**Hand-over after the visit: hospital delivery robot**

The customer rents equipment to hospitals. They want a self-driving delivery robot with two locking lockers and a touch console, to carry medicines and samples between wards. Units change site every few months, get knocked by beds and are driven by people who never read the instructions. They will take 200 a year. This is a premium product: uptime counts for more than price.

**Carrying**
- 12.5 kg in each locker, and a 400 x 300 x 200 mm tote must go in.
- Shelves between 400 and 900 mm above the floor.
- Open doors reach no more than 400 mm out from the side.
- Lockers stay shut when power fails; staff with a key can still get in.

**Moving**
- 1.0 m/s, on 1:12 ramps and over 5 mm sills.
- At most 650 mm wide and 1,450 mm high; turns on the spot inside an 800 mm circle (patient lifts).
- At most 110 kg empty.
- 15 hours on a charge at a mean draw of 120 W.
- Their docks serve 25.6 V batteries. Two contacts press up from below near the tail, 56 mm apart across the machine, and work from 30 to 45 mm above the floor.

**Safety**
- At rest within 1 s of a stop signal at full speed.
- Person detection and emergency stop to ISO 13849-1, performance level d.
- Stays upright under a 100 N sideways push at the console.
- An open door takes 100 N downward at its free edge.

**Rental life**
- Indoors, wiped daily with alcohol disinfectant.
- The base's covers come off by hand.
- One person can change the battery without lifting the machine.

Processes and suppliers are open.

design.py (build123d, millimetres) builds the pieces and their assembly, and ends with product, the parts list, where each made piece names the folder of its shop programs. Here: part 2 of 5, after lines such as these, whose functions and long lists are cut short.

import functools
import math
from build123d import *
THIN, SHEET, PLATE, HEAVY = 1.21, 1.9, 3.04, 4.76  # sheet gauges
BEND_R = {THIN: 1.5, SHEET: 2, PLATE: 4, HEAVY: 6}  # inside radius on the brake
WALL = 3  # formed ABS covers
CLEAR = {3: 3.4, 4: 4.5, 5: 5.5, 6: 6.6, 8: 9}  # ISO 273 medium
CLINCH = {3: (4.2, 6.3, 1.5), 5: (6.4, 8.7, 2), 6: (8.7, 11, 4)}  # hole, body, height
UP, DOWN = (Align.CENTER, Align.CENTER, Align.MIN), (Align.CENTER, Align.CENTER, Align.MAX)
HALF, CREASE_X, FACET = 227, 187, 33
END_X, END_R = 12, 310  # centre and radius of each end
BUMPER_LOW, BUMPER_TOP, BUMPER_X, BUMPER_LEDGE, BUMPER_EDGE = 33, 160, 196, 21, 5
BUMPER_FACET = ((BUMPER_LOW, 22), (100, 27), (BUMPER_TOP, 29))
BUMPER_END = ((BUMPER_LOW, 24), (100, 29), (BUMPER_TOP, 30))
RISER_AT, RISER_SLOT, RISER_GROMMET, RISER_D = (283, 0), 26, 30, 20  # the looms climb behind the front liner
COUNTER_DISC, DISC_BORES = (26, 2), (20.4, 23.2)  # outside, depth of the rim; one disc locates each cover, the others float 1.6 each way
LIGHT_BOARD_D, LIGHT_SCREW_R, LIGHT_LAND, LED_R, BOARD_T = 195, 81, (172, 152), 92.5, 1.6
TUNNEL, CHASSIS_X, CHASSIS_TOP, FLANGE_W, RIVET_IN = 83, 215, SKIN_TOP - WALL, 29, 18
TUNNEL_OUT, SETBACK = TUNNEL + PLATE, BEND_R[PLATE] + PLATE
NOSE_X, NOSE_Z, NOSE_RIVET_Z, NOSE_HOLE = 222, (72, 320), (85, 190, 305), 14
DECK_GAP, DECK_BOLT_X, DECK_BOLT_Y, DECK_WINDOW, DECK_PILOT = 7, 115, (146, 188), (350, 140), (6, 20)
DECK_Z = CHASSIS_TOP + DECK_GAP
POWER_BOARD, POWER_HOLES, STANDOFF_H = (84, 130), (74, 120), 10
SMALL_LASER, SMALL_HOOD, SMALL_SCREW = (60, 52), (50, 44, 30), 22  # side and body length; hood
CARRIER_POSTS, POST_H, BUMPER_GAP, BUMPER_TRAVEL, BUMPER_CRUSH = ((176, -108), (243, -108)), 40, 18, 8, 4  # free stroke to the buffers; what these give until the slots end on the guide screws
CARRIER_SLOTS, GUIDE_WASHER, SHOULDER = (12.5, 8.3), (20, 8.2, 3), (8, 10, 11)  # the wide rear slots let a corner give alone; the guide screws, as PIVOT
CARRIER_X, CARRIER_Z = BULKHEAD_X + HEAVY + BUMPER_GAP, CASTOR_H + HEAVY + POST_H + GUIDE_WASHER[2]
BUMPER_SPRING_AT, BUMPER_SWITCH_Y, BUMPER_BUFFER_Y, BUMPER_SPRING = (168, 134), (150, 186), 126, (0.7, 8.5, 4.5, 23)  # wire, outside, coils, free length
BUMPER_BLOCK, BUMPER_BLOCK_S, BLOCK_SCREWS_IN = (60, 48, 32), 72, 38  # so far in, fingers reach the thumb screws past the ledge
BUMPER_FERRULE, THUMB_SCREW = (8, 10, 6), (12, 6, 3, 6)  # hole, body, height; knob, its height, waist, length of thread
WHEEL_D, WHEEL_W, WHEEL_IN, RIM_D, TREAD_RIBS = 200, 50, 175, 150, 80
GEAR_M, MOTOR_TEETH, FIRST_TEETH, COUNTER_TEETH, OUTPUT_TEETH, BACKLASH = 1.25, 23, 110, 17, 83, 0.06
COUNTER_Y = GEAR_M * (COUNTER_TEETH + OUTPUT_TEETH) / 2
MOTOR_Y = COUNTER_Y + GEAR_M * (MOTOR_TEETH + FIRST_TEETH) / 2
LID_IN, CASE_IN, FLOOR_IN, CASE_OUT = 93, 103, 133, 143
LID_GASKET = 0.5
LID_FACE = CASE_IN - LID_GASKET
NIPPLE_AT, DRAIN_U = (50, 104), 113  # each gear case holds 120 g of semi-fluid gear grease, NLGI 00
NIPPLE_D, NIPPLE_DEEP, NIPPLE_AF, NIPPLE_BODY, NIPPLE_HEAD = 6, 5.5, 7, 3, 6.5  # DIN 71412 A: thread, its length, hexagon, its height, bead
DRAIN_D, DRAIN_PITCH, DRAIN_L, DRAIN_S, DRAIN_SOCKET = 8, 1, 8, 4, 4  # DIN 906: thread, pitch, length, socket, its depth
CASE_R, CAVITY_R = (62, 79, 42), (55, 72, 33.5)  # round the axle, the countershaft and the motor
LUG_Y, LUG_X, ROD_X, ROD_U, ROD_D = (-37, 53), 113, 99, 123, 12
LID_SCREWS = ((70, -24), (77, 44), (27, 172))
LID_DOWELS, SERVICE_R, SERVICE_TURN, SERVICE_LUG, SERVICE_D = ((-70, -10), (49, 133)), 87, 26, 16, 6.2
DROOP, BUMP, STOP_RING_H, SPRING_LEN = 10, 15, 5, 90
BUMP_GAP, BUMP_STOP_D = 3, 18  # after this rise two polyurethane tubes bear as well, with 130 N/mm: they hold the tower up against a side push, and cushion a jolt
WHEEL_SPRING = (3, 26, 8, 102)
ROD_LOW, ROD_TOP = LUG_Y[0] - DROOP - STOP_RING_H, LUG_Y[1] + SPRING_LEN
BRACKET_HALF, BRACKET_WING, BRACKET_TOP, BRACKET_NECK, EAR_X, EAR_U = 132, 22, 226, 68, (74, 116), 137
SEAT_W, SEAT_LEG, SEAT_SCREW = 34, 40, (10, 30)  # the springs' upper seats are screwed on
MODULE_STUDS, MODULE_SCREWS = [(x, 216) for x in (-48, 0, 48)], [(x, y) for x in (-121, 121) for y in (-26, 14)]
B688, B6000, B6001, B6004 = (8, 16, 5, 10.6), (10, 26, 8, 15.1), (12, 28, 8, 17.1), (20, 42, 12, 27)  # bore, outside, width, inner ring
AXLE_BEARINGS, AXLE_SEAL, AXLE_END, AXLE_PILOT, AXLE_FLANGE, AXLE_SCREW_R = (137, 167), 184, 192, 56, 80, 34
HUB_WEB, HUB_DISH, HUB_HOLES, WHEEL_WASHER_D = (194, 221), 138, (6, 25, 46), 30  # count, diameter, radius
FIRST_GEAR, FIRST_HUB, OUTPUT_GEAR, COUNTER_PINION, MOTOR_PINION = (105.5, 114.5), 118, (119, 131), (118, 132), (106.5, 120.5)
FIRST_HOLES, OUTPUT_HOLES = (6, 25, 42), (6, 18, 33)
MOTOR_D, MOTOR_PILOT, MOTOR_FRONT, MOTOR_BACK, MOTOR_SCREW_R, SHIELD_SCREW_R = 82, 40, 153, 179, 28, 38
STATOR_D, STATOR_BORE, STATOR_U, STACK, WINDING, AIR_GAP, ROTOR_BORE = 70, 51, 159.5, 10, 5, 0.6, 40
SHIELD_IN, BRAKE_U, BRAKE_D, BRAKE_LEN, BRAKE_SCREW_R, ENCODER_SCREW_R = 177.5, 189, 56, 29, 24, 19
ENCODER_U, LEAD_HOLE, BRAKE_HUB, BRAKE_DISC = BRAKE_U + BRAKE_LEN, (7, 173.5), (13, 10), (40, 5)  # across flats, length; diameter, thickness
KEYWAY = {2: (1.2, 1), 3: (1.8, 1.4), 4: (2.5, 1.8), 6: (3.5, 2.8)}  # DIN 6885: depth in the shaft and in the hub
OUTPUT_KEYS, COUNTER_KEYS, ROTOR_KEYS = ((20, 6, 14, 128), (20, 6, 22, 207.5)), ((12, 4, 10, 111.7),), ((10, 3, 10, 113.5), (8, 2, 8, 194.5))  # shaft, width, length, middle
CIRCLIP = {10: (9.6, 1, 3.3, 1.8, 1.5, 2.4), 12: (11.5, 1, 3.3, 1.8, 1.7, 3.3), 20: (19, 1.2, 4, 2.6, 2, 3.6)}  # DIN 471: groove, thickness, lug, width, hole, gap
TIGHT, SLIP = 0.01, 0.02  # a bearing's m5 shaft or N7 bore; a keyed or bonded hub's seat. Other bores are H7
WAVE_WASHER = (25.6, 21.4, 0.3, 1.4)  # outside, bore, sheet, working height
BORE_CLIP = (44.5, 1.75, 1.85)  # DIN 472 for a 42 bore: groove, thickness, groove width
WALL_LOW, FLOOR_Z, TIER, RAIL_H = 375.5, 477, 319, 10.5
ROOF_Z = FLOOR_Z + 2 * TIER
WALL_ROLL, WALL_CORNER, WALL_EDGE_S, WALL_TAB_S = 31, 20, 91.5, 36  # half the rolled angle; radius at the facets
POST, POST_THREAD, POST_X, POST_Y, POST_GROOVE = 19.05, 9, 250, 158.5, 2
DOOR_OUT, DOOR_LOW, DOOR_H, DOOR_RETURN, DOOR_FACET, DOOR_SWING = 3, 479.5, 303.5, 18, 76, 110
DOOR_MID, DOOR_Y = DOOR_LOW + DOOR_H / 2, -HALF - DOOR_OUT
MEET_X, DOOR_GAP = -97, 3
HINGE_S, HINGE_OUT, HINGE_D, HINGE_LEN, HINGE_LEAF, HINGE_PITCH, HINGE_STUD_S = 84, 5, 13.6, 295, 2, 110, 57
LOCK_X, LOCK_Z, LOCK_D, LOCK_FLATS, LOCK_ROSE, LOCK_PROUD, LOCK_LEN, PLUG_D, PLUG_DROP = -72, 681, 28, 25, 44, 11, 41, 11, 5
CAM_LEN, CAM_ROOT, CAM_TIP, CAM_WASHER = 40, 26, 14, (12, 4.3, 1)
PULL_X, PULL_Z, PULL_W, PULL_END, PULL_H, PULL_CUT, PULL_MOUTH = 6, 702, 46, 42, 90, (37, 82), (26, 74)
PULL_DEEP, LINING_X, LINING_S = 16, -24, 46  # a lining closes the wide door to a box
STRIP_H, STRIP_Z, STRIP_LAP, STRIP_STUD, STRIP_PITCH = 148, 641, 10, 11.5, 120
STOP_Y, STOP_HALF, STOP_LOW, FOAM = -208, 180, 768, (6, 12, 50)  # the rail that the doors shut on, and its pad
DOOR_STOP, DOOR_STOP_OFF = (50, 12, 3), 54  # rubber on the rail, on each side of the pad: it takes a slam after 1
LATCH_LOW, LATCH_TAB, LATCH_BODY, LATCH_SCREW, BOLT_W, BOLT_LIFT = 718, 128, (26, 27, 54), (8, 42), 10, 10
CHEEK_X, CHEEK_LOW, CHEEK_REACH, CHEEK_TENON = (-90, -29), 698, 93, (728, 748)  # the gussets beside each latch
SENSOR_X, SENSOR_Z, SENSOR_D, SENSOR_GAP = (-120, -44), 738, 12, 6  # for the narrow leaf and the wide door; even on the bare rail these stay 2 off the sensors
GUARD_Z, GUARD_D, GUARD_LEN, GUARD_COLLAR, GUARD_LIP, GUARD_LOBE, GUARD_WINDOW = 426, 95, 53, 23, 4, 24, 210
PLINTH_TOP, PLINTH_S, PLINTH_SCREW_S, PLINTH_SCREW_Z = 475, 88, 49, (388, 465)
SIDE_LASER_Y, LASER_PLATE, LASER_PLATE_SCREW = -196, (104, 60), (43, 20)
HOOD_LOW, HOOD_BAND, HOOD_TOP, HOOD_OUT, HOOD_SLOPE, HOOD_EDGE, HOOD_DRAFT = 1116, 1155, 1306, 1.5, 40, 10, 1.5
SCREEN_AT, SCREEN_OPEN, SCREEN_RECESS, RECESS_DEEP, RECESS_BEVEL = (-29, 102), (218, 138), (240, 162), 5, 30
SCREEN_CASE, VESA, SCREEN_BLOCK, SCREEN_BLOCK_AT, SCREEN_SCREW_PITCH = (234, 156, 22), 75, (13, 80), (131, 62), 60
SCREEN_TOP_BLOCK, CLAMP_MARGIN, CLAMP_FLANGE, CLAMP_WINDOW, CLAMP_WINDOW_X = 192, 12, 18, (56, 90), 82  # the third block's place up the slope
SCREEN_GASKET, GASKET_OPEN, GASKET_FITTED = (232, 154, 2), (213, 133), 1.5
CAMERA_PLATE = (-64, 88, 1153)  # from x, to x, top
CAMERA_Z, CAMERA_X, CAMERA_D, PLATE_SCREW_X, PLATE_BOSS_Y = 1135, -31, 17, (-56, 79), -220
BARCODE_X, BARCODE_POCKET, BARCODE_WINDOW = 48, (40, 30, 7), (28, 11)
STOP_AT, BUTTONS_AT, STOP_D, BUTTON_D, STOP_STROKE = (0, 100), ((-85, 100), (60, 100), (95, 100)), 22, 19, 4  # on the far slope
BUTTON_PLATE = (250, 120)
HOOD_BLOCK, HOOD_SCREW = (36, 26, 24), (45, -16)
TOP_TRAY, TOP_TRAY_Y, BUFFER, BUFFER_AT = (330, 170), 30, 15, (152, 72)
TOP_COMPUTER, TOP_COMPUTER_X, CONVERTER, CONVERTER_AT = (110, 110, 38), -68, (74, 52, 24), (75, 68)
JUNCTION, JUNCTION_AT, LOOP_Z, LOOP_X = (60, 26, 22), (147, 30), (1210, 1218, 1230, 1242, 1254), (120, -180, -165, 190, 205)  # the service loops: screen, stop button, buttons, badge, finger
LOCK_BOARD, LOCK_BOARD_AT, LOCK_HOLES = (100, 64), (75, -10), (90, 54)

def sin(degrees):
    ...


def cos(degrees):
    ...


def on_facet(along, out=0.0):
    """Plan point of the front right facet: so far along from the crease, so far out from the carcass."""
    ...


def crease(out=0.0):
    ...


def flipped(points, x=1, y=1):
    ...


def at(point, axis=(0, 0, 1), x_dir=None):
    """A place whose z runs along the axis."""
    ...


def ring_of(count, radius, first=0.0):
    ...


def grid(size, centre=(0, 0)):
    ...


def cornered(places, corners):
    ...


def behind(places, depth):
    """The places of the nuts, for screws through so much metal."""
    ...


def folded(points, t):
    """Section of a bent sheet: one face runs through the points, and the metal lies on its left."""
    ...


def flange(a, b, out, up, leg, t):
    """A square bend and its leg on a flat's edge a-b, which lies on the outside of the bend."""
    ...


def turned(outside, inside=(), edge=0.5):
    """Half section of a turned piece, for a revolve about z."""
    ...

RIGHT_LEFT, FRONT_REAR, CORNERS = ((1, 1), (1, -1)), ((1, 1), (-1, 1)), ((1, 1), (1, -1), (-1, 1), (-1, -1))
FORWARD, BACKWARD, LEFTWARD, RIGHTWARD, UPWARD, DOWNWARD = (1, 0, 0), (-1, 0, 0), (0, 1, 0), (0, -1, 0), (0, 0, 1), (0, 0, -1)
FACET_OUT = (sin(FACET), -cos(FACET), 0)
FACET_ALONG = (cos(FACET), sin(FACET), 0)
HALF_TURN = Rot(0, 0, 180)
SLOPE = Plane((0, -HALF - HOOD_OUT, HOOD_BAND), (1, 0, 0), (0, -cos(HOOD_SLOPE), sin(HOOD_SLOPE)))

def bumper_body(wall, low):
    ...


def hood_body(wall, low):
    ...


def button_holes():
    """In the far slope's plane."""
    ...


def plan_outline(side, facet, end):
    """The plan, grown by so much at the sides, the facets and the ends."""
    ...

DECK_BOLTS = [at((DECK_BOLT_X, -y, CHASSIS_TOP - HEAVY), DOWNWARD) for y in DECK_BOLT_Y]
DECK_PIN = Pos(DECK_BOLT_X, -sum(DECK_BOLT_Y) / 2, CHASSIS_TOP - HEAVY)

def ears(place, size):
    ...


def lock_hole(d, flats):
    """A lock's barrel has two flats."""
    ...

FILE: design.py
def facet_place(along, out, z):
    """On the front right facet: x runs along it, y inward, z up."""
    return Plane((*on_facet(along, out), z), FACET_ALONG, UPWARD).location


BUMPER_BLOCK_AT = facet_place(BUMPER_BLOCK_S, BUMPER_FACET[2][1], CARRIER_Z)
BUMPER_BLOCKS = (BUMPER_BLOCK_AT, Plane((BUMPER_BLOCK_AT.position.X, -BUMPER_BLOCK_AT.position.Y, CARRIER_Z), (-cos(FACET), sin(FACET), 0), UPWARD).location)
BLOCK_INSERTS = [Pos(side * 20, BLOCK_SCREWS_IN) for side in (-1, 1)]


def make_bumper_block():
    with BuildPart() as block:
        Box(*BUMPER_BLOCK, align=(Align.CENTER, Align.MIN, Align.MAX))
        fillet(block.edges().filter_by(Axis.Z).group_by(Axis.Y)[-1], 4)
        inside = bumper_body(WALL, BUMPER_LOW - 1)
        for place in BUMPER_BLOCKS:  # one shape fits both sides
            add(place.inverse() * inside, mode=Mode.INTERSECT)
        with Locations(*BLOCK_INSERTS):
            Hole(5 / 2, 10)
    return block.part


def make_bumper_carrier():
    """The black floor of the laser slot: it carries the bumper and slides on four posts."""
    edge, stroke = CARRIER_X + SETBACK, BUMPER_TRAVEL + BUMPER_CRUSH
    with BuildPart() as carrier:
        with BuildSketch(Plane.XY.offset(CARRIER_Z)):
            add(plan_outline(-2, BUMPER_FACET[2][1] - 6, BUMPER_END[2][1] - 6))
            with Locations((edge, 0)):
                Rectangle(400, 600, align=(Align.MIN, Align.CENTER), mode=Mode.INTERSECT)
                RectangleRounded(2 * (NOSE_X + stroke + 1 - edge), 2 * TUNNEL + 22, 6, mode=Mode.SUBTRACT)
            for (x, y), width in zip(CARRIER_POSTS, CARRIER_SLOTS):
                with Locations(*[(x + stroke / 2, side * y) for side in (1, -1)]):
                    RectangleRounded(stroke + SHOULDER[0], width, SHOULDER[0] / 2, mode=Mode.SUBTRACT)
        extrude(amount=PLATE)
        for side in (1, -1):
            add(flange(*[(edge, side * y, CARRIER_Z + PLATE) for y in (BUMPER_BUFFER_Y - 12, BUMPER_SWITCH_Y[1] + 12)], BACKWARD, DOWNWARD, FLANGE_W, PLATE))
        with Locations(*[block * insert for block in BUMPER_BLOCKS for insert in BLOCK_INSERTS]):
            Hole(BUMPER_FERRULE[0] / 2)
    return carrier.part


def coil(spring, length):
    wire, outside = spring[:2]
    with BuildPart() as tube:
        Cylinder(outside / 2, length, align=UP)
        Hole(outside / 2 - wire)
    return tube.part


def make_bumper_spring():
    return coil(BUMPER_SPRING, BUMPER_GAP)


def circuit_board(size, holes):
    with BuildPart() as board:
        with BuildSketch():
            RectangleRounded(*size, 3)
            with Locations(*grid(holes)):
                Circle(3.2 / 2, mode=Mode.SUBTRACT)
        extrude(amount=BOARD_T)
    return board.part


def make_power_board():
    return circuit_board(POWER_BOARD, POWER_HOLES)


# ================================================================ the drive module
def tip(teeth):
    return GEAR_M * (teeth + 2)


def groove(d, beside):
    """A circlip's groove that ends at the face of what it holds: diameter, from, to."""
    return (CIRCLIP[d][0], beside - CIRCLIP[d][1] - 0.1, beside)


AXLE_CLIP = AXLE_BEARINGS[1] + B6004[2]
ROTOR_U, SHIELD_SEAT = STATOR_U - 2, SHIELD_IN + B6000[2] + WAVE_WASHER[3]
# Turned outlines, outside and inside, as (diameter, from, to)
OUTPUT_SHAFT = [(20 - SLIP, OUTPUT_GEAR[0] - 3, AXLE_BEARINGS[0]), (20 + TIGHT, AXLE_BEARINGS[0], AXLE_CLIP), (25, AXLE_CLIP, HUB_WEB[0]), (20 - SLIP, HUB_WEB[0], HUB_WEB[1] - 0.5)]
COUNTERSHAFT = [(8 + TIGHT, CASE_IN - B688[2], CASE_IN), (12 - SLIP, CASE_IN, COUNTER_PINION[0]), (tip(COUNTER_TEETH), *COUNTER_PINION), (12, COUNTER_PINION[1], FLOOR_IN), (8 + TIGHT, FLOOR_IN, FLOOR_IN + B688[2])]
ROTOR_SHAFT = [(10 - SLIP, CASE_IN + 0.8, MOTOR_PINION[1]), (12 + TIGHT, MOTOR_PINION[1], MOTOR_FRONT), (16, MOTOR_FRONT, ROTOR_U - 2), (44, ROTOR_U - 2, ROTOR_U), (ROTOR_BORE - 0.04, ROTOR_U, ROTOR_U + STACK + 4),
               (14, ROTOR_U + STACK + 4, SHIELD_IN), (10 + TIGHT, SHIELD_IN, BRAKE_U), (8 - SLIP, BRAKE_U, ENCODER_U), (6 - SLIP, ENCODER_U, ENCODER_U + 8)]
AXLE_HOUSING = ([(AXLE_PILOT - 0.04, FLOOR_IN, CASE_OUT), (AXLE_FLANGE, CASE_OUT, CASE_OUT + 8), (AXLE_PILOT, CASE_OUT + 8, AXLE_END)], [(37, FLOOR_IN, AXLE_BEARINGS[0]), (B6004[1], AXLE_BEARINGS[0], AXLE_END)])
BEARING_SLEEVE = ([(B6004[1] - 0.2, AXLE_BEARINGS[0] + B6004[2], AXLE_BEARINGS[1])], [(37, AXLE_BEARINGS[0] + B6004[2], AXLE_BEARINGS[1])])
BEARING_SPACER = ([(B6004[3] - 1, *BEARING_SLEEVE[0][0][1:])], [(B6004[0] + 0.1, *BEARING_SLEEVE[0][0][1:])])  # between the inner rings
MOTOR_HOUSING = ([(MOTOR_PILOT - 0.04, CASE_OUT - 6, CASE_OUT), (MOTOR_D, CASE_OUT, MOTOR_BACK)],
                 [(24, CASE_OUT - 6, MOTOR_FRONT - B6001[2]), (B6001[1] - TIGHT, MOTOR_FRONT - B6001[2], MOTOR_FRONT), (STATOR_D - 2, MOTOR_FRONT, STATOR_U), (STATOR_D + 0.05, STATOR_U, MOTOR_BACK)])
END_SHIELD = ([(STATOR_D, SHIELD_IN, MOTOR_BACK), (MOTOR_D, MOTOR_BACK, BRAKE_U)], [(B6000[1], SHIELD_IN, SHIELD_SEAT), (21, SHIELD_SEAT, BRAKE_U)])
WHEEL_HUB = ([(RIM_D, WHEEL_IN + 2, WHEEL_IN + WHEEL_W)], [(HUB_DISH, WHEEL_IN + 2, HUB_WEB[0]), (20, *HUB_WEB), (WHEEL_WASHER_D + 4, HUB_WEB[1], WHEEL_IN + WHEEL_W)])
OUTPUT_BLANK = ([(tip(OUTPUT_TEETH), *OUTPUT_GEAR), (32, OUTPUT_GEAR[1], AXLE_BEARINGS[0])], [(20, OUTPUT_GEAR[0], AXLE_BEARINGS[0])])
FIRST_BLANK = ([(tip(FIRST_TEETH), *FIRST_GEAR), (23, FIRST_GEAR[1], FIRST_HUB)], [(12, FIRST_GEAR[0], FIRST_HUB)])
PINION_BLANK = ([(tip(MOTOR_TEETH), *MOTOR_PINION)], [(10, *MOTOR_PINION)])
WHEEL_BOLT_DEPTH, SHIELD_SCREW_DEPTH, MOTOR_SCREW_DEPTH, LID_SCREW_DEPTH, DOWEL, LEAD_IN = 18, 8, 11, 12, (4, 12), 0.5

AXLE_SCREWS, MOTOR_SCREWS = ring_of(4, AXLE_SCREW_R, 45), [(x, y + MOTOR_Y) for x, y in ring_of(4, MOTOR_SCREW_R, 45)]
LID_HOLES, SERVICE_HOLES = [*LID_SCREWS, *flipped(LID_SCREWS, x=-1)], [(side * SERVICE_R * cos(SERVICE_TURN), COUNTER_Y + SERVICE_R * sin(SERVICE_TURN)) for side in (1, -1)]
SHIELD_SCREWS, BRAKE_SCREWS = ring_of(4, SHIELD_SCREW_R, 45), ring_of(3, BRAKE_SCREW_R, 30)
RODS = [at((side * ROD_X, 0, ROD_U), (0, 1, 0)) for side in (-1, 1)]
SEATS = [Pos(side * ROD_X, ROD_TOP, TUNNEL_OUT + PLATE) for side in (-1, 1)]
SEAT_HOLES = [Pos(side * SEAT_SCREW[0], SEAT_SCREW[1]) for side in (-1, 1)]
SEAT_SPOTS = [tuple((seat * hole).position)[:2] for seat in SEATS for hole in SEAT_HOLES]
LEAD_OUT = at((0, MOTOR_D / 2, LEAD_HOLE[1]), (0, 1, 0))
NIPPLE, DRAIN = Pos(*NIPPLE_AT, CASE_OUT), at((0, -CASE_R[0] - 1, DRAIN_U), (0, -1, 0))  # between tyre and motor, behind the side cover; at the lowest point, where its taper binds 1 proud


def gear_outline(teeth):
    """Involute teeth of 20 degrees, the first of them on +x."""
    pitch = GEAR_M * teeth / 2
    base, root, top = pitch * cos(20), pitch - 1.25 * GEAR_M, pitch + GEAR_M
    involute = lambda r: math.degrees(math.tan(a := math.acos(min(1, base / r))) - a)
    half = lambda r: math.degrees((math.pi * GEAR_M / 2 - BACKLASH) / (2 * pitch)) + involute(pitch) - involute(r)
    flank = (max(base, root), (max(base, root) + top) / 2, top)
    with BuildSketch() as outline:
        with BuildLine(mode=Mode.PRIVATE) as tooth:
            for side in (1, -1):
                ThreePointArc(*[(r * cos(half(r)), side * r * sin(half(r))) for r in flank])
                if root < base:
                    Line(*[(r * cos(half(base)), side * r * sin(half(base))) for r in (root, base)])
            CenterArc((0, 0), top, -half(top), 2 * half(top))
            CenterArc((0, 0), root, half(root), 360 / teeth - 2 * half(root))
        make_face([Rot(0, 0, 360 * k / teeth) * edge for k in range(teeth) for edge in tooth.edges()])
    return outline.sketch


def tooth_gaps(teeth, span):
    with BuildPart() as gaps:
        with BuildSketch(Plane.XY.offset(span[0])):
            Circle(tip(teeth) / 2 + 2)
            add(gear_outline(teeth), mode=Mode.SUBTRACT)
        extrude(amount=span[1] - span[0])
    return gaps.part


def hub_keyway(bore, width):
    with BuildPart() as keyway:
        Box(bore / 2 + KEYWAY[width][1], width, 500, align=(Align.MIN, Align.CENTER, Align.CENTER))
    return keyway.part


def key_seat(key):
    """The floor of a shaft's keyway; x runs along the shaft."""
    shaft, width, _, middle = key
    return at((shaft / 2 - KEYWAY[width][0], 0, middle), FORWARD, UPWARD)


def shaft(steps, grooves, keys):
    with BuildPart() as part:
        revolve(turned(steps), Axis.Z)
        for d, z0, z1 in grooves:
            revolve(turned([(d + 4, z0, z1)], [(d, z0, z1)], 0), Axis.Z, mode=Mode.SUBTRACT)
        for key in keys:
            with BuildSketch(key_seat(key)):
                SlotOverall(key[2], key[1])
            extrude(amount=key[1], mode=Mode.SUBTRACT)
    return part.part


def make_output_shaft():
    with BuildPart() as axle:
        add(shaft(OUTPUT_SHAFT, [groove(20, OUTPUT_GEAR[0])], OUTPUT_KEYS))
        with Locations((0, 0, OUTPUT_SHAFT[-1][2])):
            Hole(8 / 2, WHEEL_BOLT_DEPTH)
    return axle.part


def make_countershaft():
    with BuildPart() as counter:
        add(shaft(COUNTERSHAFT, [groove(12, FIRST_GEAR[0])], COUNTER_KEYS))
        add(tooth_gaps(COUNTER_TEETH, COUNTER_PINION), mode=Mode.SUBTRACT)
    return counter.part


def make_rotor_shaft():
    return shaft(ROTOR_SHAFT, [groove(10, MOTOR_PINION[0])], ROTOR_KEYS)


def gear(blank, teeth, key, holes=None):
    with BuildPart() as wheel:
        revolve(turned(*blank, edge=0.3), Axis.Z)
        add(tooth_gaps(teeth, blank[0][0][1:]), mode=Mode.SUBTRACT)
        add(hub_keyway(*key[:2]), mode=Mode.SUBTRACT)
        if holes:
            with PolarLocations(holes[2], holes[0], 30):
                Hole(holes[1] / 2, 300)
    return wheel.part


def make_output_gear():
    return gear(OUTPUT_BLANK, OUTPUT_TEETH, OUTPUT_KEYS[0], OUTPUT_HOLES)


def make_first_gear():
    return gear(FIRST_BLANK, FIRST_TEETH, COUNTER_KEYS[0], FIRST_HOLES)


def make_motor_pinion():
    return gear(PINION_BLANK, MOTOR_TEETH, ROTOR_KEYS[0])


def make_wheel_hub():
    with BuildPart() as hub:
        revolve(turned(*WHEEL_HUB, edge=0.8), Axis.Z)
        add(hub_keyway(*OUTPUT_KEYS[1][:2]), mode=Mode.SUBTRACT)
        with PolarLocations(HUB_HOLES[2], HUB_HOLES[0], 30):
            Hole(HUB_HOLES[1] / 2, 300)
    return hub.part


def make_axle_housing():
    span = (AXLE_CLIP, AXLE_CLIP + BORE_CLIP[2])
    with BuildPart() as housing:
        revolve(turned(*AXLE_HOUSING), Axis.Z)
        revolve(turned([(BORE_CLIP[0], *span)], edge=0), Axis.Z, mode=Mode.SUBTRACT)
        with Locations(*AXLE_SCREWS):
            Hole(CLEAR[5] / 2, 300)
    return housing.part


def make_bearing_sleeve():
    with BuildPart() as sleeve:
        revolve(turned(*BEARING_SLEEVE, edge=0.3), Axis.Z)
    return sleeve.part


def make_bearing_spacer():
    with BuildPart() as spacer:
        revolve(turned(*BEARING_SPACER, edge=0.3), Axis.Z)
    return spacer.part


def make_wheel_washer():
    """Thick, so that it passes the screw's whole force on to the hub."""
    with BuildPart() as washer:
        Cylinder(WHEEL_WASHER_D / 2, HEAVY, align=UP)
        Hole(CLEAR[8] / 2)
    return washer.part


def make_motor_housing():
    with BuildPart() as housing:
        revolve(turned(*MOTOR_HOUSING), Axis.Z)
        with Locations(*[(x, y - MOTOR_Y, CASE_OUT) for x, y in MOTOR_SCREWS]):
            Hole(4 / 2, MOTOR_SCREW_DEPTH)
        with Locations(*[(*spot, MOTOR_BACK) for spot in SHIELD_SCREWS]):
            Hole(3 / 2, SHIELD_SCREW_DEPTH)
        with Locations(LEAD_OUT):
            Hole(LEAD_HOLE[0] / 2, 9)  # the motor's lead is potted in here
    return housing.part


def make_end_shield():
    """Steel, since the brake's disc rubs on its back."""
    with BuildPart() as shield:
        revolve(turned(*END_SHIELD, edge=0.4), Axis.Z)
        with Locations(*SHIELD_SCREWS):
            Hole(CLEAR[3] / 2, 300)
        with Locations(*BRAKE_SCREWS):
            Hole(3 / 2, 300)
    return shield.part


def round_shafts(radii):
    """Three circles on the shafts, joined by their tangents."""
    marks = list(zip((0, COUNTER_Y, MOTOR_Y), radii))
    with BuildSketch() as outline:
        for y, r in marks:
            with Locations((0, y)):
                Circle(r)
        for (y0, r0), (y1, r1) in zip(marks, marks[1:]):
            lean = math.degrees(math.asin((r0 - r1) / (y1 - y0)))
            side = [(r * cos(lean), y + r * sin(lean)) for y, r in ((y0, r0), (y1, r1))]
            Polygon(*side, *flipped(side, x=-1)[::-1], align=None)
    return outline.sketch


@functools.cache
def case_outline():
    with BuildSketch() as outline:
        add(round_shafts(CASE_R))
        with Locations((0, sum(LUG_Y) / 2)):
            RectangleRounded(2 * LUG_X, LUG_Y[1] - LUG_Y[0], 2)
        fillet(outline.vertices().filter_by(lambda v: min(abs(v.Y - y) for y in LUG_Y) < 0.01 and abs(v.X) < ROD_X), 6.5)
    return outline.sketch


def make_gear_case():
    with BuildPart() as case:
        extrude(Pos(0, 0, CASE_IN) * case_outline(), CASE_OUT - CASE_IN)
        extrude(Pos(0, 0, CASE_IN) * round_shafts(CAVITY_R), FLOOR_IN - CASE_IN, mode=Mode.SUBTRACT)
        for spots, d in (([(0, 0)], AXLE_PILOT), ([(0, MOTOR_Y)], MOTOR_PILOT), (AXLE_SCREWS, 5), (MOTOR_SCREWS, CLEAR[4]), ([NIPPLE_AT], NIPPLE_D)):
            with Locations(*spots):
                Hole(d / 2, 300)
        with Locations((0, COUNTER_Y, FLOOR_IN)):
            Hole(B688[1] / 2, B688[2])
            Hole(B688[1] / 2 - 1.5, B688[2] + 1)
        seats = case.edges().filter_by(GeomType.CIRCLE).filter_by(lambda e: e.is_closed and (round(e.radius * 2), round(e.center().Z)) in ((AXLE_PILOT, CASE_OUT), (MOTOR_PILOT, CASE_OUT), (B688[1], FLOOR_IN)))
        chamfer(seats, LEAD_IN)
        with Locations(*[(*spot, CASE_IN) for spot in LID_HOLES]):
            Hole(4 / 2, LID_SCREW_DEPTH)
        with Locations(*[(*spot, CASE_IN) for spot in LID_DOWELS]):
            Hole(DOWEL[0] / 2, DOWEL[1] - 4)
        with Locations(*RODS):
            Hole(ROD_D / 2 + 1, 60)
        with Locations(DRAIN):
            Hole(DRAIN_D / 2, 10)
    return case.part


def make_lid_gasket():
    with BuildPart() as gasket:
        with BuildSketch():
            add(case_outline())
            add(round_shafts(CAVITY_R), mode=Mode.SUBTRACT)
            with Locations(*LID_HOLES, *LID_DOWELS):
                Circle(CLEAR[4] / 2, mode=Mode.SUBTRACT)
        extrude(amount=LID_GASKET, dir=UPWARD)
    return gasket.part


def lid_outline():
    """The case's outline, with a lug above the tyre on each side for the service pin."""
    with BuildSketch() as outline:
        add(case_outline())
        with Locations((0, COUNTER_Y)):
            for turn in (SERVICE_TURN, 180 - SERVICE_TURN):
                SlotCenterPoint((0, 0), (SERVICE_R * cos(turn), SERVICE_R * sin(turn)), SERVICE_LUG)
        fillet(outline.vertices().filter_by(lambda v: any(SERVICE_LUG / 2 + 1 < math.dist((v.X, v.Y), spot) < SERVICE_LUG for spot in SERVICE_HOLES)), 6.5)
    return outline.sketch


def make_gear_lid():
    with BuildPart() as lid:
        extrude(Pos(0, 0, LID_IN) * lid_outline(), LID_FACE - LID_IN)
        for spots, d in ((LID_HOLES, CLEAR[4]), (LID_DOWELS, DOWEL[0] + 0.03), (SERVICE_HOLES, SERVICE_D)):
            with Locations(*spots):
                Hole(d / 2, 300)
        with Locations((0, COUNTER_Y, CASE_IN)):
            Hole(B688[1] / 2, B688[2] + 0.2)
            Hole(B688[1] / 2 - 1.5, B688[2] + 1)
        chamfer(lid.edges().group_by(Axis.Z)[-1].filter_by(GeomType.CIRCLE).filter_by(lambda e: e.is_closed and e.radius > DOWEL[0]), LEAD_IN)
    return lid.part

def make_drive_bracket():
    low, shoulder = ROD_LOW - PLATE + SETBACK, ROD_TOP + SEAT_LEG
    with BuildPart() as bracket:
        with BuildSketch(Plane.XY.offset(TUNNEL_OUT)) as flat:
            side = [(BRACKET_HALF, low), (BRACKET_HALF, BRACKET_WING), (EAR_X[1], BRACKET_WING), (EAR_X[1], shoulder), (BRACKET_NECK, shoulder), (BRACKET_NECK, BRACKET_TOP)]
            Polygon(*side, *flipped(side, x=-1)[::-1], align=None)
            fillet(flat.vertices(), 6)
            with Locations(*SEAT_SPOTS):
                Circle(4 / 2, mode=Mode.SUBTRACT)
            with Locations((0, 50)):
                RectangleRounded(100, 120, 15, mode=Mode.SUBTRACT)
            with Locations(*MODULE_STUDS, *MODULE_SCREWS):
                Circle(CLEAR[6] / 2 + 0.2, mode=Mode.SUBTRACT)
            with Locations(*[(x, y + BUMP_GAP) for x, y in SERVICE_HOLES]):
                Circle(SERVICE_D / 2, mode=Mode.SUBTRACT)  # a pin through the lid's lug holds the wheel up for service
        extrude(amount=PLATE)
        for side in (1, -1):
            add(flange(*[(side * x, low, TUNNEL_OUT) for x in EAR_X], (0, -1, 0), UPWARD, EAR_U - TUNNEL_OUT, PLATE))
        with Locations(*RODS):
            Hole(CLEAR[6] / 2, 200)
    return bracket.part


def make_spring_seat():
    """About its corner. It goes on last and from above: with the carriage on its droop stops, 17 N presses it down on to its rod."""
    base = TUNNEL_OUT + PLATE
    with BuildPart() as seat:
        extrude(Plane.YZ * folded([(0, EAR_U - base), (0, 0), (SEAT_LEG, 0)], PLATE), SEAT_W / 2, both=True)
        with Locations(*SEAT_HOLES):
            Hole(CLEAR[4] / 2, 4)
        with Locations(at((0, 0, ROD_U - base), (0, 1, 0))):
            Hole(CLEAR[6] / 2, 4)
    return seat.part


def make_wheel_spring():
    return coil(WHEEL_SPRING, SPRING_LEN)


# ================================================================ the cabinet
def wall_corner(inset):
    """Where a facet meets the flat at the end of the rolled wall, and where the roll ends."""
    r = END_R - inset
    along = (r - (on_facet(0, -inset)[0] - END_X) * cos(WALL_ROLL) + on_facet(0, -inset)[1] * sin(WALL_ROLL)) / cos(FACET + WALL_ROLL)
    return on_facet(along, -inset), (END_X + r * cos(WALL_ROLL), -r * sin(WALL_ROLL))


def end_line(inset, start):
    """The plan of an end wall's face, from a point on the right facet round to its twin on the left."""
    corner, roll = wall_corner(inset)
    with BuildLine() as line:
        for side in (1, -1):
            FilletPolyline(*flipped([start, corner, roll], y=side), radius=WALL_CORNER - inset)
        ThreePointArc(roll, (END_X + END_R - inset, 0), (roll[0], -roll[1]))
    return line.edges()


@functools.cache
def carcass_room():
    """The plan inside the walls."""
    with BuildSketch() as room:
        with BuildLine():
            add(end_line(SHEET, crease(-SHEET)))
            Line(crease(-SHEET), (0, SHEET - HALF))
            Line(flipped([crease(-SHEET)], y=-1)[0], (0, HALF - SHEET))
            mirror(about=Plane.YZ)
        make_face()
        fillet(room.vertices().filter_by(lambda v: abs(abs(v.X) - crease(-SHEET)[0]) < 0.01), BEND_R[SHEET])
    return room.sketch


PLINTH_SCREWS = [at((*on_facet(PLINTH_SCREW_S, SHEET), z), FACET_OUT) for z in PLINTH_SCREW_Z]
TIERS = (Pos(0, 0, 0), Pos(0, 0, TIER))
HINGE_ROWS = [DOOR_MID + k * HINGE_PITCH for k in (-1, 0, 1)]
DECK_TOP = DECK_Z + HEAVY
HOOD_SCREWS = [at((*on_facet(*HOOD_SCREW), ROOF_Z - SHEET), DOWNWARD)]
BUFFERS = [Pos(*spot, ROOF_Z) for spot in grid([2 * v for v in BUFFER_AT], (0, TOP_TRAY_Y))]


def make_end_wall():
    with BuildPart() as wall:
        with BuildSketch(Plane.XY.offset(WALL_LOW)):
            with BuildLine():
                for inset in (0, SHEET):
                    add(end_line(inset, on_facet(WALL_TAB_S, -inset)))
                for side in (1, -1):
                    Line(*flipped([on_facet(WALL_TAB_S), on_facet(WALL_TAB_S, -SHEET)], y=side))
            make_face()
        extrude(amount=ROOF_Z - WALL_LOW)
        with BuildSketch(Plane.XY.offset(PLINTH_TOP)):  # only the tabs behind the plinth panels stay
            for side in (1, -1):
                Polygon(*flipped([on_facet(0, 5), on_facet(WALL_EDGE_S, 5), on_facet(WALL_EDGE_S, -5), on_facet(0, -5)], y=side)[::side], align=None)
        extrude(amount=ROOF_Z, mode=Mode.SUBTRACT)
        with Locations(*cornered(PLINTH_SCREWS, RIGHT_LEFT)):
            Hole(CLINCH[5][0] / 2, 6)
    return wall.part


def faceted(along, out):
    """The line of a panel over the right side and both its facets."""
    return [*flipped([on_facet(along, out), crease(out)], x=-1), crease(out), on_facet(along, out)]


def make_back_wall():
    with BuildPart() as wall:
        extrude(Pos(0, 0, PLINTH_TOP) * folded(faceted(WALL_EDGE_S, 0), SHEET), ROOF_Z - PLINTH_TOP, dir=UPWARD)
    return wall.part


DECK_PINS = [DECK_PIN, HALF_TURN * DECK_PIN]


def post_notches():
    """Open to the ends; the bottom of each lies in a groove of its post."""
    with BuildSketch() as notches:
        with Locations(*grid((2 * (POST_X + POST_GROOVE) + 60, 2 * POST_Y))):
            Rectangle(60, POST + 0.4)
    return notches.sketch


def make_deck():
    with BuildPart() as deck:
        with BuildSketch(Plane.XY.offset(DECK_Z)):
            add(carcass_room())
            RectangleRounded(*DECK_WINDOW, 12, mode=Mode.SUBTRACT)  # with a plinth panel off, a hand reaches the core's fuses and plugs
            add(post_notches(), mode=Mode.SUBTRACT)
            hole, slot = (pilot.position for pilot in DECK_PINS)
            with Locations((hole.X, hole.Y)):
                Circle(DECK_PILOT[0] / 2 + 0.15, mode=Mode.SUBTRACT)
            with Locations((slot.X, slot.Y)):
                SlotCenterToCenter(3, DECK_PILOT[0] + 0.3, rotation=math.degrees(math.atan2(slot.Y, slot.X)), mode=Mode.SUBTRACT)
        extrude(amount=HEAVY, dir=UPWARD)
        with Locations(*cornered(DECK_BOLTS, CORNERS)):
            Hole(CLINCH[6][0] / 2, 20)
        with Locations((*RISER_AT, DECK_Z)):
            Hole(RISER_GROMMET / 2, 20)
    return deck.part


def floor_plate(top, railed):
    """A floor whose right edge, at the doors, is turned down: the rail. Notches take the posts."""
    back = BEND_R[SHEET] + SHEET
    edge = faceted(WALL_EDGE_S, -back)
    with BuildPart() as floor:
        with BuildSketch(Plane.XY.offset(top)):
            add(carcass_room())
            side = [(edge[-1][0], -POST_Y), (END_R, -POST_Y), (END_R, -END_R)]
            if railed:
                Polygon(*edge[::-1], *flipped(side, x=-1), *side[::-1], align=None, mode=Mode.SUBTRACT)
            else:
                with Locations((0, back - HALF)):
                    Rectangle(2 * END_R, 20, align=(Align.CENTER, Align.MAX), mode=Mode.SUBTRACT)
            add(post_notches(), mode=Mode.SUBTRACT)
            with Locations(RISER_AT):
                Circle(RISER_GROMMET / 2, mode=Mode.SUBTRACT)
        extrude(amount=SHEET, dir=DOWNWARD)
        reach = edge[2][0] - (0.3 if railed else 4)
        add(flange((-reach, back - HALF, top), (reach, back - HALF, top), RIGHTWARD, DOWNWARD, RAIL_H, SHEET))
        if railed:
            rail = flange(*[(*on_facet(s, -back), top) for s in (1.5, WALL_EDGE_S)], FACET_OUT, DOWNWARD, RAIL_H, SHEET)
            add(rail)
            mirror(rail, about=Plane.YZ)
    return floor.part


def make_locker_floor():
    return floor_plate(FLOOR_Z, railed=False)


def make_middle_floor():
    return floor_plate(FLOOR_Z + TIER, railed=True)


def make_roof():
    with BuildPart() as roof:
        add(floor_plate(ROOF_Z, railed=True))
        with Locations(*cornered(HOOD_SCREWS, CORNERS), *BUFFERS):
            Hole(CLEAR[4] / 2, 4)
    return roof.part


POST_HOLES = [at((-POST / 2, 0, z + lift), BACKWARD) for lift in (0, TIER) for z in HINGE_ROWS]
POST_GROOVES = [(DECK_Z, DECK_TOP), *((FLOOR_Z + lift - SHEET, FLOOR_Z + lift + 0.2) for lift in (0, TIER)), (ROOF_Z - SHEET, ROOF_Z)]  # they set the height of deck, floors and roof


def make_post():
    with BuildPart() as post:
        with BuildSketch(Plane.XY.offset(DECK_Z)):
            Rectangle(POST, POST)
        extrude(amount=ROOF_Z - DECK_Z)
        for low, top in POST_GROOVES:
            with Locations((-POST / 2, 0, low)):
                Box(2 * POST_GROOVE, POST, top - low, align=UP, mode=Mode.SUBTRACT)
        with Locations(*POST_HOLES):
            Hole(4 / 2, POST_THREAD)
    return post.part


def make_liner():
    """Closes the cable duct at each end of a locker. Flat, about its middle screw row."""
    with BuildPart() as liner:
        with BuildSketch():
            with Locations((8, 0)):
                RectangleRounded(2 * POST_Y + 30, DOOR_H - 1, 2)
            with GridLocations(2 * POST_Y, HINGE_PITCH, 2, 3):
                Circle(CLEAR[4] / 2, mode=Mode.SUBTRACT)
        extrude(amount=THIN)
    return liner.part


CEILING = FLOOR_Z + TIER - SHEET
LATCH = Plane((LOCK_X, STOP_Y + PLATE, LATCH_LOW), BACKWARD, LEFTWARD).location  # y up, z into the locker
LATCH_HOLES = [Pos(side * LATCH_SCREW[0], LATCH_SCREW[1]) for side in (-1, 1)]
LEAF_SENSOR, DOOR_SENSOR = (at((x, STOP_Y, SENSOR_Z), RIGHTWARD) for x in SENSOR_X)
RAIL_FLANGE = 25


def make_lock_rail():
    """Under each ceiling: both leaves shut on it, and its tab carries the latch."""
    with BuildPart() as rail:
        extrude(Plane.YZ * folded([(STOP_Y + RAIL_FLANGE, CEILING), (STOP_Y, CEILING), (STOP_Y, STOP_LOW)], PLATE), STOP_HALF, both=True)
        with BuildSketch(Plane(LATCH)):
            RectangleRounded(LATCH_TAB, STOP_LOW - LATCH_LOW + 10, 4, align=(Align.CENTER, Align.MIN))
        extrude(amount=-PLATE)
        for places, d in (([LATCH * spot for spot in LATCH_HOLES], CLEAR[4]), ([LEAF_SENSOR, DOOR_SENSOR], SENSOR_D)):
            with Locations(*places):
                Hole(d / 2, 5)
        with Locations(*[(x + PLATE / 2, STOP_Y, sum(CHEEK_TENON) / 2) for x in CHEEK_X]):
            Box(PLATE + 0.3, 10, CHEEK_TENON[1] - CHEEK_TENON[0] + 0.3, mode=Mode.SUBTRACT)
    return rail.part


def make_latch_cheek():
    """A gusset from the latch's tab to the ceiling. It reaches below the bolt, and shields it from the gap between the leaves."""
    tab, under, nose, end = STOP_Y + PLATE, CEILING - PLATE, DOOR_Y + DOOR_RETURN + 1, STOP_Y + CHEEK_REACH
    tenon = [(tab, CHEEK_TENON[1]), (STOP_Y, CHEEK_TENON[1]), (STOP_Y, CHEEK_TENON[0]), (tab, CHEEK_TENON[0])]
    with BuildPart() as cheek:
        with BuildSketch(Plane.YZ):
            Polygon((nose, CHEEK_LOW), (tab + LATCH_BODY[1], CHEEK_LOW), (end, CEILING - 10), (end, CEILING), (STOP_Y + RAIL_FLANGE + 0.5, CEILING), (STOP_Y + RAIL_FLANGE + 0.5, under),
                    (tab + 5, under), (tab, under - 5), *tenon, (tab, LATCH_LOW - 0.3), (nose, LATCH_LOW - 0.3), align=None)
        extrude(amount=PLATE)
    return cheek.part


def make_door_gasket():
    """A short pad where the leaves meet: it stops their rattle and loads the bolt with some 3 N."""
    with BuildPart() as gasket:
        Box(*FOAM[::-1], align=UP)
    return gasket.part


def make_door_stop():
    with BuildPart() as stop:
        Box(*DOOR_STOP, align=UP)
    return stop.part


LASER_SEAT = Plane((0, SIDE_LASER_Y, GUARD_Z), FORWARD, RIGHTWARD).location
SIDE_LASER_BOLTS = behind([LASER_SEAT * Pos(side * SMALL_SCREW, 0) for side in (-1, 1)], PLATE)
LASER_PLATE_SCREWS = [LASER_SEAT * Pos(side * LASER_PLATE_SCREW[0], side * LASER_PLATE_SCREW[1]) for side in (-1, 1)]


def make_laser_plate():
    """The side laser is screwed to it on the bench; it is then screwed on from outside."""
    with BuildPart() as plate:
        with BuildSketch(Plane(LASER_SEAT)):
            RectangleRounded(*LASER_PLATE, 4)
        extrude(amount=-PLATE)
        with Locations(*SIDE_LASER_BOLTS, *LASER_PLATE_SCREWS):
            Hole(CLEAR[4] / 2, 5)
    return plate.part


def make_laser_bracket():
    face = SIDE_LASER_Y + PLATE
    with BuildPart() as bracket:
        extrude(Plane.YZ * folded([(face, GUARD_Z + LASER_PLATE[1] / 2), (face, DECK_TOP), (face + 30, DECK_TOP)], PLATE), LASER_PLATE[0] / 2, both=True)
        for places, d in ((SIDE_LASER_BOLTS, 8), (LASER_PLATE_SCREWS, 4)):  # the heads of the laser's screws pilot the plate
            with Locations(*places):
                Hole(d / 2, 8)
    return bracket.part


def make_plinth_panel():
    with BuildPart() as panel:
        extrude(Pos(0, 0, WALL_LOW) * folded(faceted(PLINTH_S, SHEET), SHEET), PLINTH_TOP - WALL_LOW, dir=UPWARD)
        with Locations(*cornered(PLINTH_SCREWS, FRONT_REAR)):
            Hole(CLEAR[5] / 2, 4)
        with Locations(LASER_SEAT):
            Hole(GUARD_D / 2 - SHEET - 1, 40)
    return panel.part


GUARD = Plane((0, -HALF - SHEET, GUARD_Z), FORWARD, RIGHTWARD).location
GUARD_SEAM = 0.4  # degrees, at the back


def make_laser_guard():
    """A rolled tube: a full collar, then the scanner's window, then a half rim for the cap."""
    bands = ((0, GUARD_COLLAR, 0), (GUARD_COLLAR, GUARD_LEN - GUARD_LIP, GUARD_WINDOW / 2), (GUARD_LEN - GUARD_LIP, GUARD_LEN, 90))
    with BuildPart() as guard:
        revolve(Rot(0, 0, 180 + GUARD_SEAM / 2) * turned([(GUARD_D, 0, GUARD_LEN)], [(GUARD_D - 2 * SHEET, 0, GUARD_LEN)], 0), Axis.Z, 360 - GUARD_SEAM)
        for z0, z1, half in bands[1:]:
            revolve(Rot(0, 0, -half) * turned([(GUARD_D + 4, z0, z1)], [(GUARD_D - 10, z0, z1)], 0), Axis.Z, 2 * half, mode=Mode.SUBTRACT)
    return guard.part


def make_guard_cap():
    with BuildPart() as cap:
        with BuildSketch() as flat:
            Circle(GUARD_D / 2)
            Rectangle(GUARD_D, GUARD_D, align=(Align.MAX, Align.CENTER), mode=Mode.INTERSECT)
            Circle(GUARD_LOBE)
            fillet(flat.vertices().filter_by(lambda v: abs(abs(v.Y) - GUARD_LOBE) < 0.01), 5)
        extrude(amount=PLATE)
    return cap.part


# ---------------------------------------------------------------- doors
DOOR = Plane((0, DOOR_Y, 0), FORWARD, RIGHTWARD).location  # x forward, y up, z out
LOCK = DOOR * Pos(LOCK_X, LOCK_Z)
STRIP_X = MEET_X + DOOR_GAP / 2
STRIP_STUDS = [at((STRIP_X - THIN, DOOR_Y + STRIP_STUD, STRIP_Z + side * STRIP_PITCH / 2), FORWARD) for side in (-1, 1)]
HINGE_STUDS = [at((*on_facet(HINGE_STUD_S, DOOR_OUT - SHEET), z), [-v for v in FACET_OUT]) for z in HINGE_ROWS]
HINGE_AXIS = on_facet(HINGE_S, HINGE_OUT)


def leaf(free_x):
    """A pan from its free edge over the crease to the front hinge, with returns at top and bottom."""
    back = BEND_R[SHEET] + SHEET
    knee = crease(DOOR_OUT)
    mitre = Plane((*knee, 0), z_dir=(cos(FACET / 2), sin(FACET / 2), 0))
    with BuildPart() as pan:
        section = folded([(free_x, DOOR_Y + DOOR_RETURN), (free_x, DOOR_Y), knee, on_facet(DOOR_FACET, DOOR_OUT)], SHEET)
        extrude(Pos(0, 0, DOOR_LOW + back) * section, DOOR_H - 2 * back, dir=UPWARD)
        for z, way in ((DOOR_LOW + back, DOWNWARD), (DOOR_LOW + DOOR_H - back, UPWARD)):
            flat = flange((free_x + back + 0.3, DOOR_Y, z), (knee[0] - 1.6, DOOR_Y, z), way, LEFTWARD, DOOR_RETURN, SHEET)
            facet = flange(*[(*on_facet(s, DOOR_OUT), z) for s in (0.7, DOOR_FACET)], way, [-v for v in FACET_OUT], DOOR_RETURN, SHEET)
            add(flat.split(mitre.offset(-0.3), Keep.BOTTOM))
            add(facet.split(mitre.offset(0.3), Keep.TOP))
    return pan.part


def make_wide_door():
    with BuildPart() as door:
        add(leaf(STRIP_X))
        extrude(LOCK * lock_hole(LOCK_D, LOCK_FLATS), 4, both=True, mode=Mode.SUBTRACT)
        with BuildSketch(Plane(DOOR)):
            with Locations((PULL_X, PULL_Z)):
                RectangleRounded(*PULL_CUT, 1)
        extrude(amount=4, both=True, mode=Mode.SUBTRACT)
        with Locations(*STRIP_STUDS):
            Hole(CLEAR[3] / 2, 4)
    return door.part


def make_narrow_leaf():
    with BuildPart() as door:
        mirror(leaf(DOOR_GAP / 2 - MEET_X), about=Plane.YZ)
    return door.part


def make_edge_strip():
    """On the wide door's free edge; its lip laps over the narrow leaf."""
    lip = DOOR_Y - THIN - 0.9
    with BuildPart() as strip:
        extrude(Pos(0, 0, STRIP_Z) * folded([(STRIP_X - STRIP_LAP, lip), (STRIP_X, lip), (STRIP_X, DOOR_Y + DOOR_RETURN)], THIN), STRIP_H / 2, both=True)
        fillet(strip.edges().filter_by(Axis.Y).group_by(Axis.X)[0], 3)
        with Locations(*STRIP_STUDS):
            Hole(3 / 2, 4)
    return strip.part


def make_door_lining():
    """Welded into the pan, it makes a closed box that does not twist, and no finger reaches the latch if the pull is prised out."""
    skin, back, low, top = DOOR_OUT - SHEET, DOOR_OUT - DOOR_RETURN, DOOR_LOW + SHEET, DOOR_LOW + DOOR_H - SHEET
    line = [on_facet(LINING_S, skin), on_facet(LINING_S, back), crease(back), (LINING_X, -HALF - back), (LINING_X, -HALF - skin)]
    with BuildPart() as lining:
        extrude(Pos(0, 0, low) * folded(line, THIN), top - low, dir=UPWARD)
        with Locations(*[Pos(*toe, z) * Rot(0, 0, turn) for toe, turn in ((line[0], FACET), (line[-1], 0)) for z in (low, top)]):
            Box(6, 6, 6, mode=Mode.SUBTRACT)  # clear of the pan's bends
    return lining.part


def make_lock_cam():
    with BuildPart() as cam:
        with BuildSketch() as flat:
            with BuildLine():
                Polyline((CAM_ROOT / 2, 0), (CAM_ROOT / 2, CAM_LEN / 4), (CAM_TIP / 2, CAM_LEN), (-CAM_TIP / 2, CAM_LEN), (-CAM_ROOT / 2, CAM_LEN / 4), (-CAM_ROOT / 2, 0))
                CenterArc((0, 0), CAM_ROOT / 2, 180, 180)
            make_face()
            fillet(flat.vertices().group_by(Axis.Y)[-1], 3)
            Rectangle(7.2, 7.2, mode=Mode.SUBTRACT)
        extrude(amount=HEAVY, dir=UPWARD)
    return cam.part


# ================================================================ the console
PLATE_FACE = Plane((0, -HALF - HOOD_OUT - 0.5, CAMERA_Z), FORWARD, RIGHTWARD).location
PLATE_DEEP = PLATE_BOSS_Y - PLATE_FACE.position.Y
PLATE_SCREWS = [PLATE_FACE * Pos(x, 0, -2) for x in PLATE_SCREW_X]
WINDOW_AT = (BARCODE_X, -7)


def make_camera_plate():
    """In its own face: x along, y up, z out."""
    x0, x1, top = CAMERA_PLATE
    w, h, deep = BARCODE_POCKET
    with BuildPart() as plate:
        with BuildSketch():
            with Locations(((x0 + x1) / 2, (top + HOOD_LOW - 0.5) / 2 - CAMERA_Z)):
                RectangleRounded(x1 - x0 - 1, top - HOOD_LOW - 0.5, 3)
        extrude(amount=-WALL)
        with Locations((BARCODE_X, -0.5)):
            Box(w + 4, h + 3, deep + 2, align=DOWN)
        with Locations(*[(x, 0) for x in PLATE_SCREW_X]):
            Cylinder(5.5, PLATE_DEEP, align=DOWN)
            CounterBoreHole(CLEAR[3] / 2, 4, 2)
        with BuildSketch():
            with Locations((BARCODE_X, 0)):
                RectangleRounded(w, h, 3)
        with BuildSketch(Plane.XY.offset(-deep)):
            with Locations(WINDOW_AT):
                RectangleRounded(BARCODE_WINDOW[0] + 4, BARCODE_WINDOW[1] + 3, 2)
        loft(mode=Mode.SUBTRACT)
        with Locations(WINDOW_AT):
            Box(*BARCODE_WINDOW, 40, mode=Mode.SUBTRACT)
        with Locations((CAMERA_X, 0)):
            Hole(CAMERA_D / 2 + 0.2)
    return plate.part


def make_plate_bracket():
    with BuildPart() as bracket:
        extrude(Plane.YZ * folded([(PLATE_BOSS_Y, CAMERA_Z + 8), (PLATE_BOSS_Y, ROOF_Z), (PLATE_BOSS_Y + 28, ROOF_Z)], PLATE), 7, both=True)
        with Locations(at((0, PLATE_BOSS_Y, CAMERA_Z), RIGHTWARD)):
            Hole(3 / 2, 5)
    return bracket.part


HOOD_BLOCK_AT = facet_place(*HOOD_SCREW, ROOF_Z)
HOOD_BLOCKS = [turn * place for turn in (Pos(), HALF_TURN) for place in (HOOD_BLOCK_AT, Plane((HOOD_BLOCK_AT.position.X, -HOOD_BLOCK_AT.position.Y, ROOF_Z), (-cos(FACET), sin(FACET), 0), UPWARD).location)]


def make_hood_block():
    with BuildPart() as block:
        with Locations((0, 8)):
            Box(*HOOD_BLOCK, align=(Align.CENTER, Align.MAX, Align.MIN))
        fillet(block.edges().filter_by(Axis.Z).group_by(Axis.Y)[-1], 4)
        add(HOOD_BLOCK_AT.inverse() * hood_body(WALL, HOOD_LOW - 8), mode=Mode.INTERSECT)
        Hole(5 / 2, 10)
    return block.part


SCREEN = SLOPE.location * Pos(*SCREEN_AT, -RECESS_DEEP - WALL - GASKET_FITTED)  # the glass
SCREEN_BLOCKS = [SLOPE.location * Pos(SCREEN_AT[0] + side * SCREEN_BLOCK_AT[0], SCREEN_BLOCK_AT[1], -WALL) for side in (-1, 1)]
TOP_BLOCK = SLOPE.location * Pos(SCREEN_AT[0], SCREEN_TOP_BLOCK, -WALL) * Rot(0, 0, 90)
SCREEN_BLOCK_H = RECESS_DEEP + GASKET_FITTED + SCREEN_CASE[2]
SCREEN_INSERTS = [at((0, side * SCREEN_SCREW_PITCH / 2, -SCREEN_BLOCK_H), DOWNWARD) for side in (-1, 1)]
CLAMP = SCREEN * Pos(0, 0, -SCREEN_CASE[2] - SHEET)
CLAMP_INSERTS = [block * insert for block in (*SCREEN_BLOCKS, TOP_BLOCK) for insert in SCREEN_INSERTS]


def make_screen_block():
    with BuildPart() as block:
        Box(*SCREEN_BLOCK, SCREEN_BLOCK_H, align=DOWN)
        fillet(block.edges().filter_by(Axis.Z), 2)
        with Locations(*SCREEN_INSERTS):
            Hole(5 / 2, 10)
    return block.part


def make_screen_top_block():
    """In the hood's upper corner, which stiffens it."""
    with BuildPart() as block:
        add(make_screen_block())
        add(TOP_BLOCK.inverse() * hood_body(WALL + 0.1, HOOD_LOW - 1), mode=Mode.INTERSECT)  # the cement fills 0.1
    return block.part


def make_screen_gasket():
    with BuildPart() as gasket:
        with BuildSketch():
            RectangleRounded(*SCREEN_GASKET[:2], 5)
            RectangleRounded(*GASKET_OPEN, 2, mode=Mode.SUBTRACT)
        extrude(amount=SCREEN_GASKET[2])
    return gasket.part


def make_screen_clamp():
    """A flanged pan behind the whole screen, on blocks at both sides and above it."""
    screws = [tuple((CLAMP.inverse() * insert).position)[:2] for insert in CLAMP_INSERTS]
    margin = CLAMP_MARGIN - BEND_R[SHEET] - SHEET
    half, low, top = SCREEN_BLOCK_AT[0] + margin, min(y for _, y in screws) - margin, max(y for _, y in screws) + margin
    corners = [Vector(x, y, SHEET) for x, y in ((-half, low), (half, low), (half, top), (-half, top))]
    with BuildPart() as clamp:
        with BuildSketch():
            with Locations((0, (low + top) / 2)):
                Rectangle(2 * half, top - low)
            with Locations(*grid((VESA, VESA)), *screws):  # VESA 75
                Circle(CLEAR[4] / 2, mode=Mode.SUBTRACT)
            with GridLocations(2 * CLAMP_WINDOW_X, 1, 2, 1):
                RectangleRounded(*CLAMP_WINDOW, 8, mode=Mode.SUBTRACT)
        extrude(amount=SHEET)
        for a, b in zip(corners, corners[1:] + corners[:1]):
            along = (b - a).normalized()
            add(flange(a + along, b - along, along.cross(Vector(UPWARD)), DOWNWARD, CLAMP_FLANGE, SHEET))
    return clamp.part


def make_button_plate():
    """Doubles the hood's wall where a fist strikes the stop button."""
    with BuildPart() as plate:
        with BuildSketch():
            with Locations(STOP_AT):
                RectangleRounded(*BUTTON_PLATE, 20)
            add(button_holes(), mode=Mode.SUBTRACT)
        extrude(amount=WALL)
    return plate.part


TOP_TRAY_Z = ROOF_Z + BUFFER
TOP_UNITS = [(Pos(TOP_COMPUTER_X, TOP_TRAY_Y, TOP_TRAY_Z + PLATE), TOP_COMPUTER), (Pos(*CONVERTER_AT, TOP_TRAY_Z + PLATE), CONVERTER),
             (Pos(*JUNCTION_AT, TOP_TRAY_Z + PLATE) * Rot(0, 0, 90), JUNCTION)]
TOP_HOLES = [spot for unit in TOP_UNITS for spot in ears(*unit)]
LOCK_STANDOFFS = [Pos(*spot, TOP_TRAY_Z) for spot in grid(LOCK_HOLES, LOCK_BOARD_AT)]


def make_console_tray():
    with BuildPart() as tray:
        with BuildSketch(Plane.XY.offset(TOP_TRAY_Z)):
            with Locations((0, TOP_TRAY_Y)):
                RectangleRounded(*TOP_TRAY, 8)
        extrude(amount=PLATE)
        for places, d in ((BUFFERS, CLEAR[4]), (TOP_HOLES, 3), (LOCK_STANDOFFS, CLINCH[3][0])):
            with Locations(*places):
                Hole(d / 2, 30)
    return tray.part


def make_lock_board():
    return circuit_board(LOCK_BOARD, LOCK_HOLES)


# ================================================================ standard parts
CAP_HEAD = {3: (5.5, 2.5), 4: (7, 3), 5: (8.5, 4), 6: (10, 5)}  # ISO 4762: head, key
BUTTON_HEAD = {3: (5.7, 1.65, 2), 4: (7.6, 2.2, 2.5), 5: (9.5, 2.75, 3), 6: (10.5, 3.3, 4), 8: (14, 4.4, 5)}  # ISO 7380: head, height, key
LOCK_NUT = {3: (5.5, 2.4, 4), 4: (7, 3.2, 5), 6: (10, 5.2, 7)}  # ISO 10511: across flats, hexagon, height
WASHER = (6.4, 12, 1.6)  # ISO 7089, M6


def round_part(outside, inside=(), edge=0.0):
    with BuildPart() as part:
        revolve(turned(outside, inside, edge), Axis.Z)
    return part.part


def ring(outside, bore, height):
    return round_part([(outside, 0, height)], [(bore, 0, height)])


def hexagon(flats, low, high):
    with BuildPart() as prism:
        with BuildSketch(Plane.XY.offset(low)):
            RegularPolygon(flats / 2, 6, major_radius=False)
        extrude(amount=high - low)
    return prism.part


@functools.cache
def cap_screw(d, length):
    head, key = CAP_HEAD[d]
    with BuildPart() as screw:
        revolve(turned([(d, -length, 0), (head, 0, d)], edge=d / 12), Axis.Z)
        add(hexagon(key, d / 2, d), mode=Mode.SUBTRACT)
    return screw.part


@functools.cache
def button_screw(d, length):
    head, height, key = BUTTON_HEAD[d]
    with BuildPart() as screw:
        with BuildSketch(Plane.XZ):
            with BuildLine():
                Polyline((0.7 * key, height), (0, height), (0, -length), (0.4 * d, -length), (d / 2, d / 10 - length), (d / 2, 0), (head / 2, 0), (head / 2, 0.15 * height))
                RadiusArc((head / 2, 0.15 * height), (0.7 * key, height), -0.55 * head)
            make_face()
        revolve(axis=Axis.Z)
        add(hexagon(key, 0.35 * height, height), mode=Mode.SUBTRACT)
    return screw.part


def pan_screw(d, length):
    head, height = 1.9 * d, 0.74 * d  # ISO 7045
    with BuildPart() as screw:
        revolve(turned([(d, -length, 0), (head, 0, height)], edge=0), Axis.Z)
        fillet(screw.edges().group_by(Axis.Z)[-1], 0.5 * height)
        with BuildSketch(Plane.XY.offset(height)):
            for turn in (0, 90):
                Rectangle(d, d / 5, rotation=turn)
        extrude(amount=-0.7 * height, mode=Mode.SUBTRACT)
    return screw.part


def shoulder_screw(size, d, head):
    """d is the thread's; head: diameter, height, key."""
    shoulder, length, thread = size
    with BuildPart() as screw:
        revolve(turned([(d, -thread, 0), (shoulder - 0.03, 0, length), (head[0], length, length + head[1])], edge=0.2), Axis.Z)
        add(hexagon(head[2], length + head[1] - 0.8 * head[2], length + head[1]), mode=Mode.SUBTRACT)
    return screw.part


def ring_nut(d, outside, height):
    """Turned by a socket with pegs, which is no wider than the nut."""
    with BuildPart() as part:
        add(ring(outside, d, height))
        with PolarLocations(outside / 2, 6):
            Box(3.6, 4, 3 * height, mode=Mode.SUBTRACT)
    return part.part


def rubber_foot(d, height):
    with BuildPart() as foot:
        Cone(0.42 * d, d / 2, height, align=DOWN)
    return foot.part


def counter_disc(bore):
    """Its rim, which has a lead-in, drops over the magnet."""
    outside, rim = COUNTER_DISC
    with BuildPart() as disc:
        with Locations((0, 0, THIN)):
            Cylinder(outside / 2, THIN + rim, align=DOWN)
        Cylinder(bore / 2, rim, align=DOWN, mode=Mode.SUBTRACT)
        chamfer(disc.edges().group_by(Axis.Z)[0].sort_by(SortBy.RADIUS)[0], (outside - bore) / 5)
    return disc.part


def nut(d, flats, height, collar=0):
    with BuildPart() as part:
        add(hexagon(flats, 0, height))
        if collar:
            Cylinder(0.46 * flats, collar, align=UP)
        Hole(d / 2)
    return part.part


def lock_nut(d):
    return nut(d, *LOCK_NUT[d])


def clinch_nut(d):
    hole, body, height = CLINCH[d]
    return round_part([(hole, -0.9, 0), (body, 0, height)], [(d, -0.9, height)])
